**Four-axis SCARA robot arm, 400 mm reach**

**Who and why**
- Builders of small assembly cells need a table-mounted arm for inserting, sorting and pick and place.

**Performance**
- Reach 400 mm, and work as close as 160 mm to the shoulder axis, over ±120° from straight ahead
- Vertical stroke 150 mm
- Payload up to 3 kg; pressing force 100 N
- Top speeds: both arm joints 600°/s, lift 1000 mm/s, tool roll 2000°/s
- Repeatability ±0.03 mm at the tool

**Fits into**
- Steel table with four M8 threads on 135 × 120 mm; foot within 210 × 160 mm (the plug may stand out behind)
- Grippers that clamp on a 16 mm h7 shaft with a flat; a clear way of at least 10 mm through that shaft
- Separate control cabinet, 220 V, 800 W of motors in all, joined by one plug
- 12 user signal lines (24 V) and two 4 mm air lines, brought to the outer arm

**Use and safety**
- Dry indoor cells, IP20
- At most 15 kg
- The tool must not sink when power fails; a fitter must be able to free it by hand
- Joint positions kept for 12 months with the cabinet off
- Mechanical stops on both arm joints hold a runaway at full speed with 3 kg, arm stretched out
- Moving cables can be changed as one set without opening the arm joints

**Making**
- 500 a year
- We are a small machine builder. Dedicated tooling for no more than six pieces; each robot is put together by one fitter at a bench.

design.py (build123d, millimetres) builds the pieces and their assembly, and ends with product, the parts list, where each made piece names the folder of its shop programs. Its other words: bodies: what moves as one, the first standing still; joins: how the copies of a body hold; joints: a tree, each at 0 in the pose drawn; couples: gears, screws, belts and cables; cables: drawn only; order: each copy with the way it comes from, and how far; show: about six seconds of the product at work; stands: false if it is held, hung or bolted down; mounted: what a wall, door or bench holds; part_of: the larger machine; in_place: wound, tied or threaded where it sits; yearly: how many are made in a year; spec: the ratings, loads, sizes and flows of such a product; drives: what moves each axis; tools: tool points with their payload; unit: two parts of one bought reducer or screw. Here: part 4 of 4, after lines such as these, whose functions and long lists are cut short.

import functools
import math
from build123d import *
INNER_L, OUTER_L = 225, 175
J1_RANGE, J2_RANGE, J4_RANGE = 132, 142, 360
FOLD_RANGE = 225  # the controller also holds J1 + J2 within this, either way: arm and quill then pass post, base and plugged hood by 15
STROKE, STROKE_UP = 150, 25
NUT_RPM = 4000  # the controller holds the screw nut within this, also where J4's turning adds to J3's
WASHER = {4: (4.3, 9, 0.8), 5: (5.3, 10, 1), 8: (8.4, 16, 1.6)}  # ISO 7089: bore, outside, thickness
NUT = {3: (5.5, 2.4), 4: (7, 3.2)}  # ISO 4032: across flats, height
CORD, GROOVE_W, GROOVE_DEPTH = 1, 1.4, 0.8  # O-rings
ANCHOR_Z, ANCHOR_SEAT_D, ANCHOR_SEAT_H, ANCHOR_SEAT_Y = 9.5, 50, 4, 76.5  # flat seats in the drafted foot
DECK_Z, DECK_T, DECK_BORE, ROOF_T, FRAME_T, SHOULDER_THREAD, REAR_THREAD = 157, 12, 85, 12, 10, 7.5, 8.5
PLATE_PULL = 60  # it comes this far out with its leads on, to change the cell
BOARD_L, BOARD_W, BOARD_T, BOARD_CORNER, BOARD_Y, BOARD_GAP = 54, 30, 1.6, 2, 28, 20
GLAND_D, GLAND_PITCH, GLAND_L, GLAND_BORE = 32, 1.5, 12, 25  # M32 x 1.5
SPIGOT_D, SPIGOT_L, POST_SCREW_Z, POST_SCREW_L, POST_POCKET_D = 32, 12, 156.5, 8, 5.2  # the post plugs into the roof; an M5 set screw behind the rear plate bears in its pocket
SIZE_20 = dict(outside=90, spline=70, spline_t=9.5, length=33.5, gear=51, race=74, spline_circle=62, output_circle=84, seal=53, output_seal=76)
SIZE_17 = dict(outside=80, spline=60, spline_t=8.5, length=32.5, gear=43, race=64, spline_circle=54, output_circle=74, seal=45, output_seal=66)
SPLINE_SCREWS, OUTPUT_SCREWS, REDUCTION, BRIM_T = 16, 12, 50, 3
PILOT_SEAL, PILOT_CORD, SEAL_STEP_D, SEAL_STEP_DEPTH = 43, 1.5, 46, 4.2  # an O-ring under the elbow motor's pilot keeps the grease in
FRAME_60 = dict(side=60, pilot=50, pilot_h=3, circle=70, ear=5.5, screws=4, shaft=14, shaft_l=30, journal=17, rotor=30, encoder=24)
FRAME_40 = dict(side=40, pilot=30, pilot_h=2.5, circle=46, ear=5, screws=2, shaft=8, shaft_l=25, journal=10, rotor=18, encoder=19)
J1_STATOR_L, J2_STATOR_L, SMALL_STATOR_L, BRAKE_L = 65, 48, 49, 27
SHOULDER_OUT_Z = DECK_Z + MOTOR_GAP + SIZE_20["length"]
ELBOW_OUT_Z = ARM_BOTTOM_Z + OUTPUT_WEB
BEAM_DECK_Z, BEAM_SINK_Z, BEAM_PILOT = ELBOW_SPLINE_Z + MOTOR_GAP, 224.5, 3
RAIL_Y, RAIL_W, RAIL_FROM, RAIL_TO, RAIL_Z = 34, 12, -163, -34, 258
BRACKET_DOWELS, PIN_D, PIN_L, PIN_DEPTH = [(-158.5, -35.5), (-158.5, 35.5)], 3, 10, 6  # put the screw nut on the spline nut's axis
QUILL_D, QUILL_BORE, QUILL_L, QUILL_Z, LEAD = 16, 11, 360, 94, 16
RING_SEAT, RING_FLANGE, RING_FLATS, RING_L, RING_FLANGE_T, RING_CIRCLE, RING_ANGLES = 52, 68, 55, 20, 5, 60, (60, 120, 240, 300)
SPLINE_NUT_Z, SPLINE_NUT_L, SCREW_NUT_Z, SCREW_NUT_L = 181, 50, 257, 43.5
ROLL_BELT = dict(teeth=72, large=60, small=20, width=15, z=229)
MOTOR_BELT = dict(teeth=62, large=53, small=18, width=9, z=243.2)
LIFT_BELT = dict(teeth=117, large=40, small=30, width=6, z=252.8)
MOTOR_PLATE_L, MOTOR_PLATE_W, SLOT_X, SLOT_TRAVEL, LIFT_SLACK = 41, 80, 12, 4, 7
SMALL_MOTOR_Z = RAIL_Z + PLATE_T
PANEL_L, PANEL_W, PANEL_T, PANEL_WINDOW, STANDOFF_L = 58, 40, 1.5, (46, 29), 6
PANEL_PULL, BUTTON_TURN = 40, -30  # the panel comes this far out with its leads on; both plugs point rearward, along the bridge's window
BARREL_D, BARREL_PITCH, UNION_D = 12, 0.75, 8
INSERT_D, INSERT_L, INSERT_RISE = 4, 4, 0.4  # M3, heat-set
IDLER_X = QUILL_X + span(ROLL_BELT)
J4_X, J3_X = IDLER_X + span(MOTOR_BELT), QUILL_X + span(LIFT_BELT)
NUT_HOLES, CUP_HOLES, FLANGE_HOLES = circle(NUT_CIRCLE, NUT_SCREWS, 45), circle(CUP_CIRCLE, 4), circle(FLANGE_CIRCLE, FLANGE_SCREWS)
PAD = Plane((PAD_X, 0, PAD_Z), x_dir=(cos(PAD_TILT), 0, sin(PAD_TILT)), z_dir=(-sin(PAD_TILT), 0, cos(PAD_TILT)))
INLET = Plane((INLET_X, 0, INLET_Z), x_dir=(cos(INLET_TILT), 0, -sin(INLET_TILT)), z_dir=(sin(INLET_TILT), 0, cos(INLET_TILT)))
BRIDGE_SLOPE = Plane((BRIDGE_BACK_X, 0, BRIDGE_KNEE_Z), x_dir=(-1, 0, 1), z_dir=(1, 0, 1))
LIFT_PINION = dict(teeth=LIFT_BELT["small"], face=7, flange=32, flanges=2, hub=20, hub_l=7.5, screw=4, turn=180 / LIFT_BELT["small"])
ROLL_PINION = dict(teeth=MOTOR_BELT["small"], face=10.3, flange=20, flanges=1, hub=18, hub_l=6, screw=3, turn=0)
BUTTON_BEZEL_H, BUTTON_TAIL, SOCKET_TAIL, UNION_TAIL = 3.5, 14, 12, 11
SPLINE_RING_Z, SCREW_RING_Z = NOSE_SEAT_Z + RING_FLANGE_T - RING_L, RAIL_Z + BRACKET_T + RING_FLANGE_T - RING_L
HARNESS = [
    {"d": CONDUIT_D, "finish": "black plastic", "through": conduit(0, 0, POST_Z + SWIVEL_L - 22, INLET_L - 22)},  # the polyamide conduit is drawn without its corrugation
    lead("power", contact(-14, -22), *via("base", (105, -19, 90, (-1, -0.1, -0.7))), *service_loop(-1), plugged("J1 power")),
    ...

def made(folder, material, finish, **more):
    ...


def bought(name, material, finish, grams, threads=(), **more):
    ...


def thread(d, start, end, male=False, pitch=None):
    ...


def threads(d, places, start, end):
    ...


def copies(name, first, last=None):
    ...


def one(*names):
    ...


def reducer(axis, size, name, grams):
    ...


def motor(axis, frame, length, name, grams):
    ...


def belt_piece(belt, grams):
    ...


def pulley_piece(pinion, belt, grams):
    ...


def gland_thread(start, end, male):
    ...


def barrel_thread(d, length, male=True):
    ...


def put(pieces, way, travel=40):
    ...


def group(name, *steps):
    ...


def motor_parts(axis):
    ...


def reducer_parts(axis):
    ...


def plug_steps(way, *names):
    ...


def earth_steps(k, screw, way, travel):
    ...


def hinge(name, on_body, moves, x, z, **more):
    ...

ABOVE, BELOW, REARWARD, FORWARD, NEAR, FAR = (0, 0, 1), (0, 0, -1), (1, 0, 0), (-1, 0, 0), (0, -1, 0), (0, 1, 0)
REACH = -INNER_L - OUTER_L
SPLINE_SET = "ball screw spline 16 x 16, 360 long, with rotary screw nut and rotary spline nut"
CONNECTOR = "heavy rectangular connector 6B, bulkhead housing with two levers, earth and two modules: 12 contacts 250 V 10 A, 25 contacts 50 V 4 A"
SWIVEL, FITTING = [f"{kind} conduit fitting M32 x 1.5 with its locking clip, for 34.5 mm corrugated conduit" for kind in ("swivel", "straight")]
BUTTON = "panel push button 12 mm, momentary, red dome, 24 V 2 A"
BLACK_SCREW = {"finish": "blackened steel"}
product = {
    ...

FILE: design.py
    "pieces": {
        "Base": made("base", "aluminium A356", "white paint"),
        "Floor plate": made("floor_plate", "steel DC01", "zinc steel"),
        "Rear plate": made("rear_plate", "mild steel S235", "light grey paint"),
        "Socket plate": made("socket_plate", "steel DC01", "zinc steel"),
        "Battery board": made("battery_board", "FR4", "green"),
        "Conduit post": made("conduit_post", "aluminium 6061-T6", "black paint"),
        "Motor flange": made("motor_flange", "aluminium 6061-T6", "aluminium"),
        "Hub washer": made("hub_washer", "mild steel S235", "zinc steel"),
        "Inner arm": made("inner_arm", "aluminium A356", "white paint"),
        "Arm lid": made("arm_lid", "steel DC01", "white paint"),
        "Stop pad": made("stop_pad", "TPU", "white rubber"),
        "Beam": made("beam", "aluminium A356", "black paint"),
        "Skirt": made("skirt", "ABS V0", "black plastic"),
        "Cover": made("cover", "ABS V0", "white plastic"),
        "Inlet cover": made("inlet_cover", "PA12", "#3c3f46 plastic"),
        "Bridge": made("bridge", "structural steel S355", "dark grey paint"),
        "User panel": made("user_panel", "stainless steel 304", "stainless steel"),
        "Stop collar": made("stop_collar", "stainless steel 303", "stainless steel"),
        "Nut cover": made("nut_cover", "acetal (POM)", "white plastic"),
        "Nut bracket": made("nut_bracket", "aluminium 6061-T6", "aluminium"),
        "Motor plate": made("motor_plate", "mild steel S235", "zinc steel"),
        "Screw pulley": made("screw_pulley", "aluminium 6061-T6", "aluminium"),
        "Spline pulley": made("spline_pulley", "aluminium 6061-T6", "aluminium"),
        "Idler pulley": made("idler_pulley", "aluminium 6061-T6", "aluminium"),
        "Idler shaft": made("idler_shaft", "alloy steel 42CrMo4", "blackened steel"),
        "Idler housing": made("idler_housing", "aluminium 6061-T6", "aluminium"),
        "Inner spacer": made("inner_spacer", "stainless steel 303", "stainless steel"),
        "Outer spacer": made("outer_spacer", "stainless steel 303", "stainless steel"),
        **reducer("J1", SIZE_20, "strain wave reducer, hat unit 20, 50 to 1, 25 N m, with crossed roller bearing", 810),
        **reducer("J2", SIZE_17, "strain wave reducer, hat unit 17, 50 to 1, 16 N m, with crossed roller bearing", 560),
        **motor("J1", FRAME_60, J1_STATOR_L, "AC servo motor 60 mm, 220 V 400 W, 1.27 N m, 17-bit absolute encoder", (830, 300, 90)),
        **motor("J2", FRAME_60, J2_STATOR_L, "AC servo motor 60 mm, 220 V 200 W, 0.64 N m, 17-bit absolute encoder", (570, 210, 90)),
        **motor("J3", FRAME_40, SMALL_STATOR_L, "AC servo motor 40 mm, 220 V 100 W, 0.32 N m, 24 V brake, 17-bit absolute encoder", (320, 100, 45, 200)),
        **motor("J4", FRAME_40, SMALL_STATOR_L, "AC servo motor 40 mm, 220 V 100 W, 0.32 N m, 17-bit absolute encoder", (320, 85, 45)),
        **{f"{axis} {where} seal": {"bought": f"ORING {size[key]}x{CORD}"} for axis, size in (("J1", SIZE_20), ("J2", SIZE_17)) for where, key in (("spline", "seal"), ("output", "output_seal"))},
        "J1 pilot seal": {"bought": f"ORING {FRAME_60['pilot']}x{CORD}"},
        "J2 pilot seal": {"bought": f"ORING {PILOT_SEAL}x{PILOT_CORD}"},
        "Dowel": {"bought": f"ISO2338 {PIN_D}x{PIN_L}"},
        "Insert": {"bought": f"INSERT M3x{INSERT_L}"},
        "Motor key": bought("parallel key DIN6885 A 5 x 5 x 16, steel C45", "steel C45", "bright steel", 2.9),
        "Idler key": bought("parallel key DIN6885 A 2 x 2 x 10, steel C45", "steel C45", "bright steel", 0.3),
        "Quill": bought(SPLINE_SET, "hardened shaft steel", "bright steel", 280),
        "Nut ring": bought(SPLINE_SET, "bearing steel 100Cr6", "bright steel", 200),
        "Spline nut": bought(SPLINE_SET, "bearing steel 100Cr6", "bright steel", 310, threads(3, NUT_HOLES, SPLINE_NUT_L, SPLINE_NUT_L - 7)),
        "Screw nut": bought(SPLINE_SET, "bearing steel 100Cr6", "bright steel", 250, threads(3, NUT_HOLES, 0, 7)),
        "Bumper": bought("urethane bumper ring 26 x 17 x 7, 90 Shore A", "TPU", "black rubber", 2),
        "Stop bush": bought("stop bush 28 x 14 for M8, urethane on a steel core", "TPU", "black rubber", 13),
        "Lift belt": belt_piece(LIFT_BELT, 5),
        "First roll belt": belt_piece(MOTOR_BELT, 4.1),
        "Second roll belt": belt_piece(ROLL_BELT, 8),
        "J3 pulley": pulley_piece(LIFT_PINION, LIFT_BELT, 20),
        "J4 pulley": pulley_piece(ROLL_PINION, MOTOR_BELT, 8),
        "Bearing inner ring": {"bought": "BEARING 608"},
        "Bearing outer ring": {"bought": "BEARING 608"},
        "Circlip": bought("bore circlip DIN 472 22 x 1, groove 23 x 1.1", "spring steel", "blackened steel", 1.1, flexible=True),
        "Swivel fitting": bought(SWIVEL, "PA6", "black plastic", 60, [gland_thread(0, -GLAND_L, True)]),
        "Swivel clip": bought(SWIVEL, "PA6", "dark grey plastic", 0.3),
        "Inlet fitting": bought(FITTING, "PA6", "black plastic", 30, [gland_thread(0, -GLAND_L, True)]),
        "Inlet clip": bought(FITTING, "PA6", "grey plastic", 0.3),
        "Motor socket": bought("snap-in panel socket, 3 mm pitch, keyed, 12 crimp contacts, 250 V 5 A", "PA6 V0", "black plastic", 2.5),
        "Signal socket": bought("snap-in panel socket, 3 mm pitch, keyed, 18 crimp contacts, 50 V 2 A", "PA6 V0", "black plastic", 3.5),
        "Motor loom plug": bought("crimp plug, 3 mm pitch, keyed, 12 contacts, 250 V 5 A", "PA6 V0", "black plastic", 2),
        "Signal loom plug": bought("crimp plug, 3 mm pitch, keyed, 18 contacts, 50 V 2 A", "PA6 V0", "black plastic", 3),
        "Cable grip": bought("slit multi-hole cable clamp insert for an M32 gland, 12 leads", "rubber NBR", "black rubber", 3.5),
        "Inlet nut": bought("gland lock nut M32 x 1.5, 36 across flats", "brass C360", "nickel", 15, [gland_thread(0, -6, False)]),
        "Connector housing": bought(CONNECTOR, "aluminium A380", "grey paint", 70),
        "Connector insert": bought(CONNECTOR, "PC V0", "light grey plastic", 60),
        "Connector lever": bought(CONNECTOR, "galvanised steel DX51D", "grey paint", 30),
        "Power plug": bought("angled servo motor power plug, keyed, 4 contacts, 250 V 10 A", "PA6-GF30", "black plastic", 4),
        "Encoder plug": bought("angled servo encoder plug, keyed, screened, 7 contacts, 30 V 1 A", "PA6-GF30", "black plastic", 4),
        "Brake plug": bought("angled servo brake plug, keyed, 2 contacts, 30 V 2 A", "PA6-GF30", "black plastic", 3),
        "User plug": bought("angled push-on plug, keyed, 12 contacts, 30 V 1.5 A", "PA6-GF30", "black plastic", 2),
        "Button plug": bought("angled push-on plug, keyed, 2 contacts, 30 V 2 A", "PA6-GF30", "black plastic", 1.5),
        "Backup cell": bought("primary lithium thionyl chloride cell ER18505, 3.6 V 4 Ah, with a lead and a JST PH plug", "stainless steel 304", "purple plastic", 30),
        "Cable tie": bought("cable tie 2.5 x 100, nylon, 80 N", "PA6", "white plastic", 0.3, flexible=True),
        "Brake button": bought(BUTTON, "PA6", "black plastic", 5, barrel_thread(BARREL_D, BUTTON_TAIL)),
        "Brake button cap": bought(BUTTON, "PC", "red plastic", 0.8),
        "User socket": bought("panel socket M12, 12 contacts, 30 V 1.5 A, barrel M12 x 0.75", "PA6-GF30", "nickel", 8, barrel_thread(BARREL_D, SOCKET_TAIL)),
        "Air union": bought("push-in bulkhead union for 4 mm air tube, M8 x 0.75, 10 bar", "brass C360", "brass", 7, barrel_thread(UNION_D, UNION_TAIL)),
        "Panel nut M12": bought("panel nut M12 x 0.75, 14 across flats", "brass C360", "nickel", 1, barrel_thread(BARREL_D, 2, False)),
        "Panel nut M8": bought("panel nut M8 x 0.75, 10 across flats", "brass C360", "nickel", 0.6, barrel_thread(UNION_D, 2, False)),
        "Earth terminal": bought("earth lug for an M4 stud, 17 long, crimped on 1.5 mm2", "copper", "tin", 0.6),
        "Board standoff": bought("hexagon standoff M3 x 20, female-female, 5.5 across flats, brass", "brass", "brass", 3.5, threads(3, [(0, 0)], 0, BOARD_GAP / 2) + threads(3, [(0, 0)], BOARD_GAP, BOARD_GAP / 2)),
        "Panel standoff": bought("male-female hexagon standoff M3 x 6 + 6, 5.5 across flats, brass", "brass", "brass", 1.4, [thread(3, (0, 0, 0), (0, 0, -6), True), *threads(3, [(0, 0)], STANDOFF_L, 1.5)]),
        **{f"Screw {size}": {"bought": f"ISO4762 {size}", **BLACK_SCREW} for size in "M2x12 M3x8 M3x10 M3x12 M3x16 M3x20 M3x25 M4x10 M4x12 M4x16 M4x20 M5x12".split()},
        **{f"Button screw {size}": {"bought": f"ISO7380 {size}"} for size in ("M3x8", "M4x10", "M4x12")},
        **{f"Washer M{size}": {"bought": f"ISO7089 M{size}"} for size in WASHER},
        **{f"Earth screw {size}": {"bought": f"ISO7380 {size}"} for size in ("M4x6", "M4x8")},
        **{f"Nut M{size}": {"bought": f"ISO4032 M{size}"} for size in NUT},
        "Spring washer": {"bought": "DIN137 M4"},
        "Stop screw": {"bought": "ISO4762 M8x16"},  # class 12.9
        "Anchor screw": bought("socket cap anchor screw M8, 30 long, drawn down to the table's face", "bolt steel 23MnB4", "blackened steel", 11, [thread(8, (0, 0, 0), (0, 0, -ANCHOR_Z - WASHER[8][2]), True)], hosted=True),
        "Blanking screw": {"bought": "ISO4026 M8x10", **BLACK_SCREW},
        "Set screw M5": {"bought": f"ISO4026 M5x{POST_SCREW_L}", **BLACK_SCREW},
        "Set screw M4": {"bought": "ISO4026 M4x5", **BLACK_SCREW},
        "Set screw M3": {"bought": "ISO4026 M3x4", **BLACK_SCREW},
    },
    "bodies": {
        "base": one("Base"),
        "J1 rotor": one("J1 rotor", "J1 wave generator", "Motor key", "Hub washer", "Screw M5x12"),
        "inner arm": [*one("Inner arm", "J1 outer race", "J1 flexspline", "J1 output seal", "J2 outer race", "J2 flexspline", "J2 output seal"), *copies("Screw M3x16", 1, 24), *copies("Blanking screw", 1, 2),
                      *one("Stop pad", "Arm lid"), "Screw M3x12-13", *copies("Button screw M3x8", 21, 24)],
        "J2 rotor": [*one("J2 rotor", "J2 wave generator"), "Motor key-2", "Hub washer-2", "Screw M5x12-2"],
        "outer arm": [
            *one("Beam", "Skirt", "Cover", "Bridge", "Inlet fitting", "Inlet clip", "Inlet nut", "Inlet cover", "User panel", "Brake button", "Brake button cap", "Nut cover", "Nut bracket", "Idler housing", "Outer spacer", "Circlip", "Lift belt", "First roll belt", "Second roll belt"),
            *one("J2 stator", "J2 encoder", "J2 circular spline", "J2 inner race", "J2 spline seal", "J3 stator", "J3 brake", "J3 encoder", "J4 stator", "J4 encoder"),
            "Cable grip-2", "User socket-2", "Earth terminal-2", "Washer M4-12", "Spring washer-2", "Earth screw M4x8-1", "Nut M4-1", "J2 pilot seal-1", *copies("Nut M3", 1, 4),
            *copies("Power plug", 2, 4), *copies("Encoder plug", 2, 4), "Brake plug-1", "User plug-2", "Button plug-1", *copies("Dowel", 1, 2), *copies("Insert", 1, 4), *copies("Button screw M4x12", 1, 4),
            "Stop bush-1", "Stop screw-3", *copies("Panel nut M12", 2, 3), *copies("Air union", 3, 4), *copies("Panel nut M8", 3, 4), *copies("Panel standoff", 1, 4),
            *copies("Nut ring", 1, 2), *copies("Motor plate", 1, 2), *copies("Bearing outer ring", 1, 2), *copies("Screw M2x12", 3, 9), *copies("Screw M3x20", 1, 17), *copies("Screw M3x8", 5, 8),
            *copies("Screw M4x12", 5, 18), *copies("Screw M4x16", 1, 4), *copies("Washer M4", 1, 10), *copies("Screw M4x20", 1, 2), *copies("Screw M4x10", 1, 6), *copies("Button screw M3x8", 9, 20),
            *copies("Button screw M3x8", 29, 30)],
        "spline nut": [*one("Spline nut", "Spline pulley", "Bumper"), *copies("Screw M3x8", 1, 4)],
        "quill": [*one("Quill"), *copies("Stop collar", 1, 2), *copies("Screw M4x12", 19, 20)],
        "screw nut": [*one("Screw nut", "Screw pulley"), "Bumper-2", *copies("Screw M3x10", 1, 4)],
        "J3 rotor": [*one("J3 rotor", "J3 pulley"), *copies("Set screw M4", 1, 2)],
        "idler": [*one("Idler shaft", "Idler pulley", "Idler key", "Inner spacer", "Washer M5"), "Screw M5x12-3", *copies("Bearing inner ring", 1, 2)],
        "J4 rotor": [*one("J4 rotor", "J4 pulley"), *copies("Set screw M3", 1, 2)],
    },
    "joins": [
        *[[collar_, "Quill-1", "clamp"] for collar_ in copies("Stop collar", 1, 2)],
        ["Bumper-1", "Spline nut-1", "press"], ["Bumper-2", "Screw nut-1", "press"],
        ["Cable grip-1", "Conduit post-1", "press"], ["Cable grip-2", "Inlet fitting-1", "press"],
        ["User plug-1", "User socket-1", "press"], ["User plug-2", "User socket-2", "press"], ["Button plug-1", "Brake button-1", "press"],
        *[[dowel_, "Beam-1", "press"] for dowel_ in copies("Dowel", 1, 2)],
        *[[insert_, "Cover-1", "press"] for insert_ in copies("Insert", 1, 4)],
        *[[tie_, held, "tie"] for tie_ in copies("Cable tie", 1, 2) for held in one("Backup cell", "Battery board")],
        *[[plug_, f"{kind} socket-1", "press"] for kind, plug_ in (("Motor", "Motor loom plug-1"), ("Signal", "Signal loom plug-1"))],
        *[[socket_, "Socket plate-1", "snap"] for socket_ in one("Motor socket", "Signal socket")],
    ],
    "joints": [
        hinge("J1", "base", "inner arm", 0, SHOULDER_OUT_Z - 12, range=[-J1_RANGE, J1_RANGE]),
        hinge("J2", "inner arm", "outer arm", -INNER_L, ELBOW_OUT_Z + 12, range=[-J2_RANGE, J2_RANGE]),
        hinge("J4", "outer arm", "spline nut", REACH, SPLINE_RING_Z + RING_L / 2, range=[-J4_RANGE, J4_RANGE]),
        {"name": "J3", "type": "slide", "on": "spline nut", "moves": "quill", "at": [REACH, 0, SPLINE_RING_Z + RING_L / 2], "axis": [0, 0, 1], "range": [STROKE_UP - STROKE, STROKE_UP]},  # ends 31 under the foot: for all of it the robot stands on a riser, else the controller's limit is set higher
        hinge("J1 rotor", "base", "J1 rotor", 0, DECK_Z),
        hinge("J2 rotor", "outer arm", "J2 rotor", -INNER_L, BEAM_DECK_Z),
        hinge("screw nut", "outer arm", "screw nut", REACH, SCREW_RING_Z + RING_L / 2),
        hinge("J3 rotor", "outer arm", "J3 rotor", J3_X - INNER_L, SMALL_MOTOR_Z),
        hinge("idler", "outer arm", "idler", IDLER_X - INNER_L, RAIL_Z),
        hinge("J4 rotor", "outer arm", "J4 rotor", J4_X - INNER_L, SMALL_MOTOR_Z),
    ],
    "couples": [
        {"follows": "J1 rotor", "drive": "J1", "ratio": -REDUCTION, "between": one("J1 wave generator", "J1 flexspline"), "unit": True},
        {"follows": "J2 rotor", "drive": "J2", "ratio": REDUCTION, "between": one("J2 wave generator", "J2 flexspline"), "unit": True},
        {"follows": "screw nut", "drive": "J3", "ratio": -360 / LEAD, "between": one("Screw nut", "Quill"), "unit": True},
        {"follows": "J3 rotor", "drive": "screw nut", "between": one("J3 pulley", "Screw pulley"), "belt": "Lift belt-1"},
        {"follows": "idler", "drive": "J4", "between": one("Idler shaft", "Spline pulley"), "belt": "Second roll belt-1"},
        {"follows": "J4 rotor", "drive": "idler", "between": one("J4 pulley", "Idler pulley"), "belt": "First roll belt-1"},
    ],
    "drives": [
        {"joint": "J1", "by": one("J1 stator", "J1 rotor"), "rated": 25, "peak": 56, "speed": 600},
        {"joint": "J2", "by": one("J2 stator", "J2 rotor"), "rated": 16, "peak": 34, "speed": 600},
        {"joint": "J3", "by": one("J3 stator", "J3 rotor"), "rated": 140, "peak": 420, "speed": 1000, "brake": True, "with": "J4"},
        {"joint": "J4", "by": one("J4 stator", "J4 rotor"), "rated": 2.6, "peak": 7.8, "speed": 2000},
    ],
    "tools": [{"on": "Quill-1", "at": [REACH, 0, QUILL_Z], "payload_kg": 3}],
    # Supply, all from the cabinet through the heavy connector:
    #   220 V three-phase from four servo drives: the orange leads, 4 x 0.34 mm2, 5 A. J3 and J4 take 1 A, and 3 A at peak.
    #   The J1 and J2 drives are limited to what the reducers bear: J1 to 1.5 A and 3.3 A at peak, J2 to 1.1 A and 2.3 A. Their overload trips are set to the lower figures.
    #   5 V, 0.1 A each, from the same drives to the four encoders, which answer on a shielded pair: the green leads, 6 x 0.14 mm2.
    #   24 V, 0.3 A, from the J3 drive's brake output to the brake: a grey lead.
    #   24 V, fused at 1 A, that a stop leaves on, to the red button and back: the other grey lead. It joins the brake's lead behind a diode in the cabinet, so the button frees the quill with the drives off.
    #   3.35 V, 0.4 mA, from the battery board to the encoders' backup lines, joined to them in the connector: the red leads. The cell lasts 14 months with the cabinet off;
    #   the next one is plugged into the board's spare socket before the old one comes out, so the change needs no power.
    #   Earth from the connector to studs of their own on the base, the rear plate and the bridge, where the paint is masked: the yellow wires; and in each motor lead.
    #   In the base the conduit's leads part at two plugs on the socket plate, whose sockets short tails join to the connector. The motor plug carries 9 phases and 3 earths.
    #   The signal plug: 1 to 12 the encoders' supplies and pairs, 13 backup plus, 14 the three screens, 15 and 16 the brake, 17 and 18 the button. Each backup minus is joined to its encoder's 0 V at the plug.
    #   The connector's signal module: 1 to 16 the four encoders' supplies and pairs, 17 to 20 their screens, 21 and 22 the brake, 23 and 24 the button; 25 is spare.
    #   The user's 24 V, 1.5 A a contact, and air to 6 bar run from the rear plate to the panel: the black lead, 12 x 0.14 mm2, and the blue tubes.
    #   The cabinet holds the mains fuses; each drive limits its motor's current and trips on overload.
    #   The two-channel stop button at the cabinet has the drives brake the arms (category 1); after 0.4 s it cuts all four drives' torque and the J3 drive's brake output.
    #   Without power, the drives' relays short the windings, which brakes the arms; the stop pad and the stop bush take what is left.
    "cables": HARNESS,
    # Belts are tensioned from the quill backward, by a spring balance on the housing or plate in its slots; they are drawn tight at every step
    # The cable unit is built on the bench: post, fittings and conduit are joined empty, the bare leads are drawn in, the slit grips are pressed in round them, and then the plugs are crimped on.
    # It goes into the robot without turning, and comes out the same way: its plugs pass the 32 mm holes of roof and bridge one by one. Cover and inlet cover are threaded on it first, over the inlet fitting. Plugs have steps, cables none
    # The screws of reducers, motors, pulleys, quill, stops and conduit post go in with medium threadlocker, which isn't listed as a join
    "order": [
        {"put": one("Base")},
        group("J1 motor", motor_parts("J1"), put(one("J1 pilot seal"), ABOVE), put(one("Motor key"), REARWARD, 10)),
        # The shoulder's oval wave generator is wider than the flange's bore, so it goes into the reducer first. The keyed shaft slides into it, and its screw is driven through the open hat.
        group("J1 drive", reducer_parts("J1"), put(one("J1 wave generator"), BELOW), put(one("J1 spline seal"), BELOW, 15), put(one("Motor flange"), BELOW), put(copies("Screw M3x25", 1, 16), BELOW),
              put(["@J1 motor"], BELOW, 50), put(copies("Screw M4x12", 1, 4), BELOW, 100), put(one("Hub washer"), ABOVE), put(one("Screw M5x12"), ABOVE), put(one("J1 output seal"), ABOVE)),
        put(["@J1 drive"], ABOVE, 130), put(copies("Screw M3x12", 1, 12), ABOVE, 60),
        put(copies("Washer M8", 5, 6), ABOVE), put(copies("Stop screw", 1, 2), ABOVE),
        group("inner arm", one("Inner arm"), put(one("Stop pad"), BELOW), put(["Screw M3x12-13"], BELOW), put(one("Arm lid"), BELOW), put(copies("Button screw M3x8", 21, 24), BELOW)),
        put(["@inner arm"], ABOVE, 50), put(copies("Screw M3x16", 1, 12), ABOVE), put(copies("Blanking screw", 1, 2), ABOVE),
        group("J2 motor", motor_parts("J2"), put(["Motor key-2"], FORWARD, 10), put(one("J2 wave generator"), BELOW), put(["Hub washer-2"], BELOW), put(["Screw M5x12-2"], BELOW)),
        group("idler", one("Idler shaft"), put(one("Idler key"), REARWARD, 10), put(one("Idler pulley"), ABOVE), put(one("First roll belt"), ABOVE)),
        group("idler bearings", one("Idler housing"), put(["Bearing inner ring-1", "Bearing outer ring-1"], ABOVE), put(one("Inner spacer", "Outer spacer"), ABOVE), put(["Bearing inner ring-2", "Bearing outer ring-2"], ABOVE),
              put(one("Circlip"), ABOVE, 10), put(["@idler"], BELOW), put(one("Washer M5"), ABOVE), put(["Screw M5x12-3"], ABOVE)),
        group("lift motor", motor_parts("J3"), put(one("Motor plate"), BELOW), put(copies("Screw M4x10", 3, 4), ABOVE, 100), put(one("J3 pulley"), BELOW), put(["Set screw M4-1"], REARWARD, 15), put(["Set screw M4-2"], FAR, 15)),
        group("roll motor", motor_parts("J4"), put(["Motor plate-2"], BELOW), put(copies("Screw M4x10", 5, 6), ABOVE, 80), put(one("J4 pulley"), BELOW), put(["Set screw M3-1"], REARWARD, 15), put(["Set screw M3-2"], NEAR, 15)),
        # The screw nut never leaves its shaft. Only the spline nut, whose balls are caged, is drawn off; the shaft enters it again in plain view, and centres the screw nut's ring before that is screwed down.
        group("quill", ["Quill-1", "Screw nut-1", "Nut ring-2"], put(one("Screw pulley"), BELOW, 175), put(copies("Screw M3x10", 1, 4), BELOW), put(["Bumper-2"], ABOVE, 165)),
        group("bridge", one("Bridge"), put(copies("Panel standoff", 1, 4), PAD.z_dir, 15), put(copies("Nut M3", 1, 4), -PAD.z_dir, 8)),
        group("cover", one("Cover"), put(copies("Insert", 1, 4), BELOW, 15)),
        group("post", one("Conduit post"), put(one("Swivel fitting", "Swivel clip"), ABOVE), put(one("Cable grip"), BELOW, 15)),
        group("inlet", one("Inlet fitting", "Inlet clip"), put(["Cable grip-2"], -INLET.z_dir, 15)),
        group("outer arm", one("Beam"), put(copies("Dowel", 1, 2), ABOVE, 15),
              put(one("J2 spline seal"), BELOW), put(reducer_parts("J2"), BELOW), put(copies("Screw M3x20", 1, 16), ABOVE), put(one("J2 pilot seal"), ABOVE), put(["@J2 motor"], ABOVE, 70), put(copies("Screw M4x12", 5, 8), ABOVE, 90),
              put(one("J2 output seal"), BELOW),
              put(["Nut ring-1", "Spline nut-1"], ABOVE, 90), put(copies("Button screw M4x12", 1, 4), ABOVE, 60), put(one("Bumper"), BELOW), put(one("Spline pulley"), ABOVE), put(copies("Screw M3x8", 1, 4), ABOVE),
              put(one("Second roll belt"), ABOVE), put(one("Lift belt"), ABOVE), put(["@idler bearings"], ABOVE), put(copies("Washer M4", 9, 10), ABOVE), put(copies("Screw M4x16", 1, 2), ABOVE),
              put(one("Nut bracket"), ABOVE), put([*copies("Screw M4x20", 1, 2), "Screw M3x20-17"], ABOVE), put(["@quill"], ABOVE, 200), put(copies("Screw M4x12", 9, 10), ABOVE),
              # The lift motor comes down ahead of its place, where its pulley's flange passes the slack belt, and slides back; the roll motor follows it.
              {"put": ["@lift motor"], "path": [[-LIFT_SLACK, 0, 0], [0, 0, 70]]}, put(copies("Washer M4", 1, 4), ABOVE), put(copies("Screw M4x12", 11, 14), ABOVE),
              put(["@roll motor"], ABOVE, 125), put(copies("Washer M4", 5, 8), ABOVE), put(copies("Screw M4x12", 15, 18), ABOVE),
              put(["@bridge"], ABOVE, 230), put(copies("Screw M4x10", 1, 2), ABOVE), put(copies("Screw M4x16", 3, 4), ABOVE),
              put(one("Skirt"), BELOW, 190), put(copies("Button screw M3x8", 9, 12), BELOW), put(one("Stop bush"), BELOW), put(["Stop screw-3"], BELOW), put(one("Nut cover"), BELOW, 120), put(copies("Screw M3x8", 5, 8), BELOW),
              put(["Stop collar-1"], BELOW, 55), put(["Stop collar-2"], ABOVE), put(copies("Screw M4x12", 19, 20), FAR),
              put(["@inlet"], INLET.z_dir), put(one("Inlet nut"), -INLET.z_dir, 12),
              *plug_steps(ABOVE, "J2 power", "J2 encoder"), *plug_steps(NEAR, "J3 power", "J4 power", "J3 brake"), *plug_steps(FAR, "J3 encoder", "J4 encoder"),
              *earth_steps(2, "Earth screw M4x8-1", REARWARD, 20), put(one("Nut M4"), FORWARD, 8),
              put(one("Inlet cover"), INLET.z_dir, 60), put(copies("Button screw M3x8", 29, 30), BRIDGE_SLOPE.z_dir),
              put(["@cover"], ABOVE, 220), put(copies("Button screw M3x8", 17, 20), BELOW, 70)),
        put(["@outer arm"], ABOVE, 60), put(copies("Screw M3x16", 13, 24), BELOW),
        put(["@post"], ABOVE), put(one("Set screw M5"), REARWARD),
        group("panel", one("User panel"), put(["User socket-2"], PAD.z_dir), put(["Panel nut M12-2"], -PAD.z_dir), put(one("Brake button", "Brake button cap"), PAD.z_dir), put(["Panel nut M12-3"], -PAD.z_dir),
              put(copies("Air union", 3, 4), PAD.z_dir), put(copies("Panel nut M8", 3, 4), -PAD.z_dir), put(["User plug-2", "Button plug-1"], -PAD.z_dir, 15)),
        # The panel is plugged above the cover, and tilted in with its leads first.
        put(["@panel"], PAD.z_dir, PANEL_PULL), put(copies("Button screw M3x8", 13, 16), PAD.z_dir),
        group("battery", one("Battery board"), put(one("Backup cell"), FORWARD), {"put": copies("Cable tie", 1, 2), "in_place": "tied"}),

        group("sockets", one("Socket plate"), put(one("Motor socket", "Signal socket"), FORWARD, 15)),
        # The rear plate is wired to the cable unit outside the base; the loops of slack then fold in ahead of it.
        group("rear plate", one("Rear plate"), put(copies("Board standoff", 1, 4), FORWARD), put([*copies("Button screw M3x8", 5, 6), *copies("Button screw M3x8", 25, 26)], REARWARD),
              put([*one("Connector housing", "Connector insert"), *copies("Connector lever", 1, 2)], REARWARD), put(copies("Button screw M4x10", 5, 8), REARWARD),
              put(one("User socket"), REARWARD), put(one("Panel nut M12"), FORWARD), put(copies("Air union", 1, 2), REARWARD), put(copies("Panel nut M8", 1, 2), FORWARD), put(one("User plug"), FORWARD, 15),
              *earth_steps(1, "Earth screw M4x6-1", FORWARD, 40), put(["@battery"], FORWARD), put(copies("Button screw M3x8", 7, 8), FORWARD),
              put(["@sockets"], FORWARD), put(copies("Button screw M3x8", 27, 28), FORWARD), put(one("Motor loom plug", "Signal loom plug"), FORWARD, 15)),
        put(["@rear plate"], REARWARD, PLATE_PULL), put(copies("Button screw M4x10", 1, 4), REARWARD),
        # The rear plate's own leads are made fast through the opening in the foot.
        *plug_steps(BELOW, "J1 power", "J1 encoder"), *earth_steps(3, "Earth screw M4x8-2", BELOW, 20), put(one("Floor plate"), BELOW), put(copies("Button screw M3x8", 1, 4), BELOW),
        put(["Washer M8-1", "Washer M8-3"], NEAR), put(["Washer M8-2", "Washer M8-4"], FAR),
        *[{"put": [f"Anchor screw-{k}", f"Anchor screw-{k + 2}"], "path": [[0, 0, 32], [0, 30 * side, 0]]} for k, side in ((1, -1), (2, 1))],
    ],
    "show": [
        {"move": {"J1": 35, "J2": 55, "J3": 20}, "seconds": 0.9},
        {"move": {"J3": -70}, "seconds": 0.5},
        {"move": {"J3": 20}, "seconds": 0.5},
        {"move": {"J1": -40, "J2": -60, "J4": 270}, "seconds": 1.6},
        {"move": {"J3": -70}, "seconds": 0.5},
        {"move": {"J4": 180}, "seconds": 0.5},
        {"move": {"J3": 20}, "seconds": 0.5},
        {"move": {"J1": 0, "J2": 0, "J3": 0, "J4": 0}, "seconds": 1},
    ],
    "stands": False,
    "mounted": one("Base"),
    "part_of": "assembly cell, into whose steel table the anchor screws go",  # the robot is sold by itself, and its user bolts it down
    "spec": {"grams": 13000, "volts": 220, "watts": 800, "ip": 20,
             "limits": {"J1 + J2": [-FOLD_RANGE, FOLD_RANGE], "screw nut rpm": [-NUT_RPM, NUT_RPM]},
             "loads": [{"on": "Quill-1", "newtons": 100, "way": [0, 0, 1], "at": [REACH, 0, QUILL_Z]}]},
}
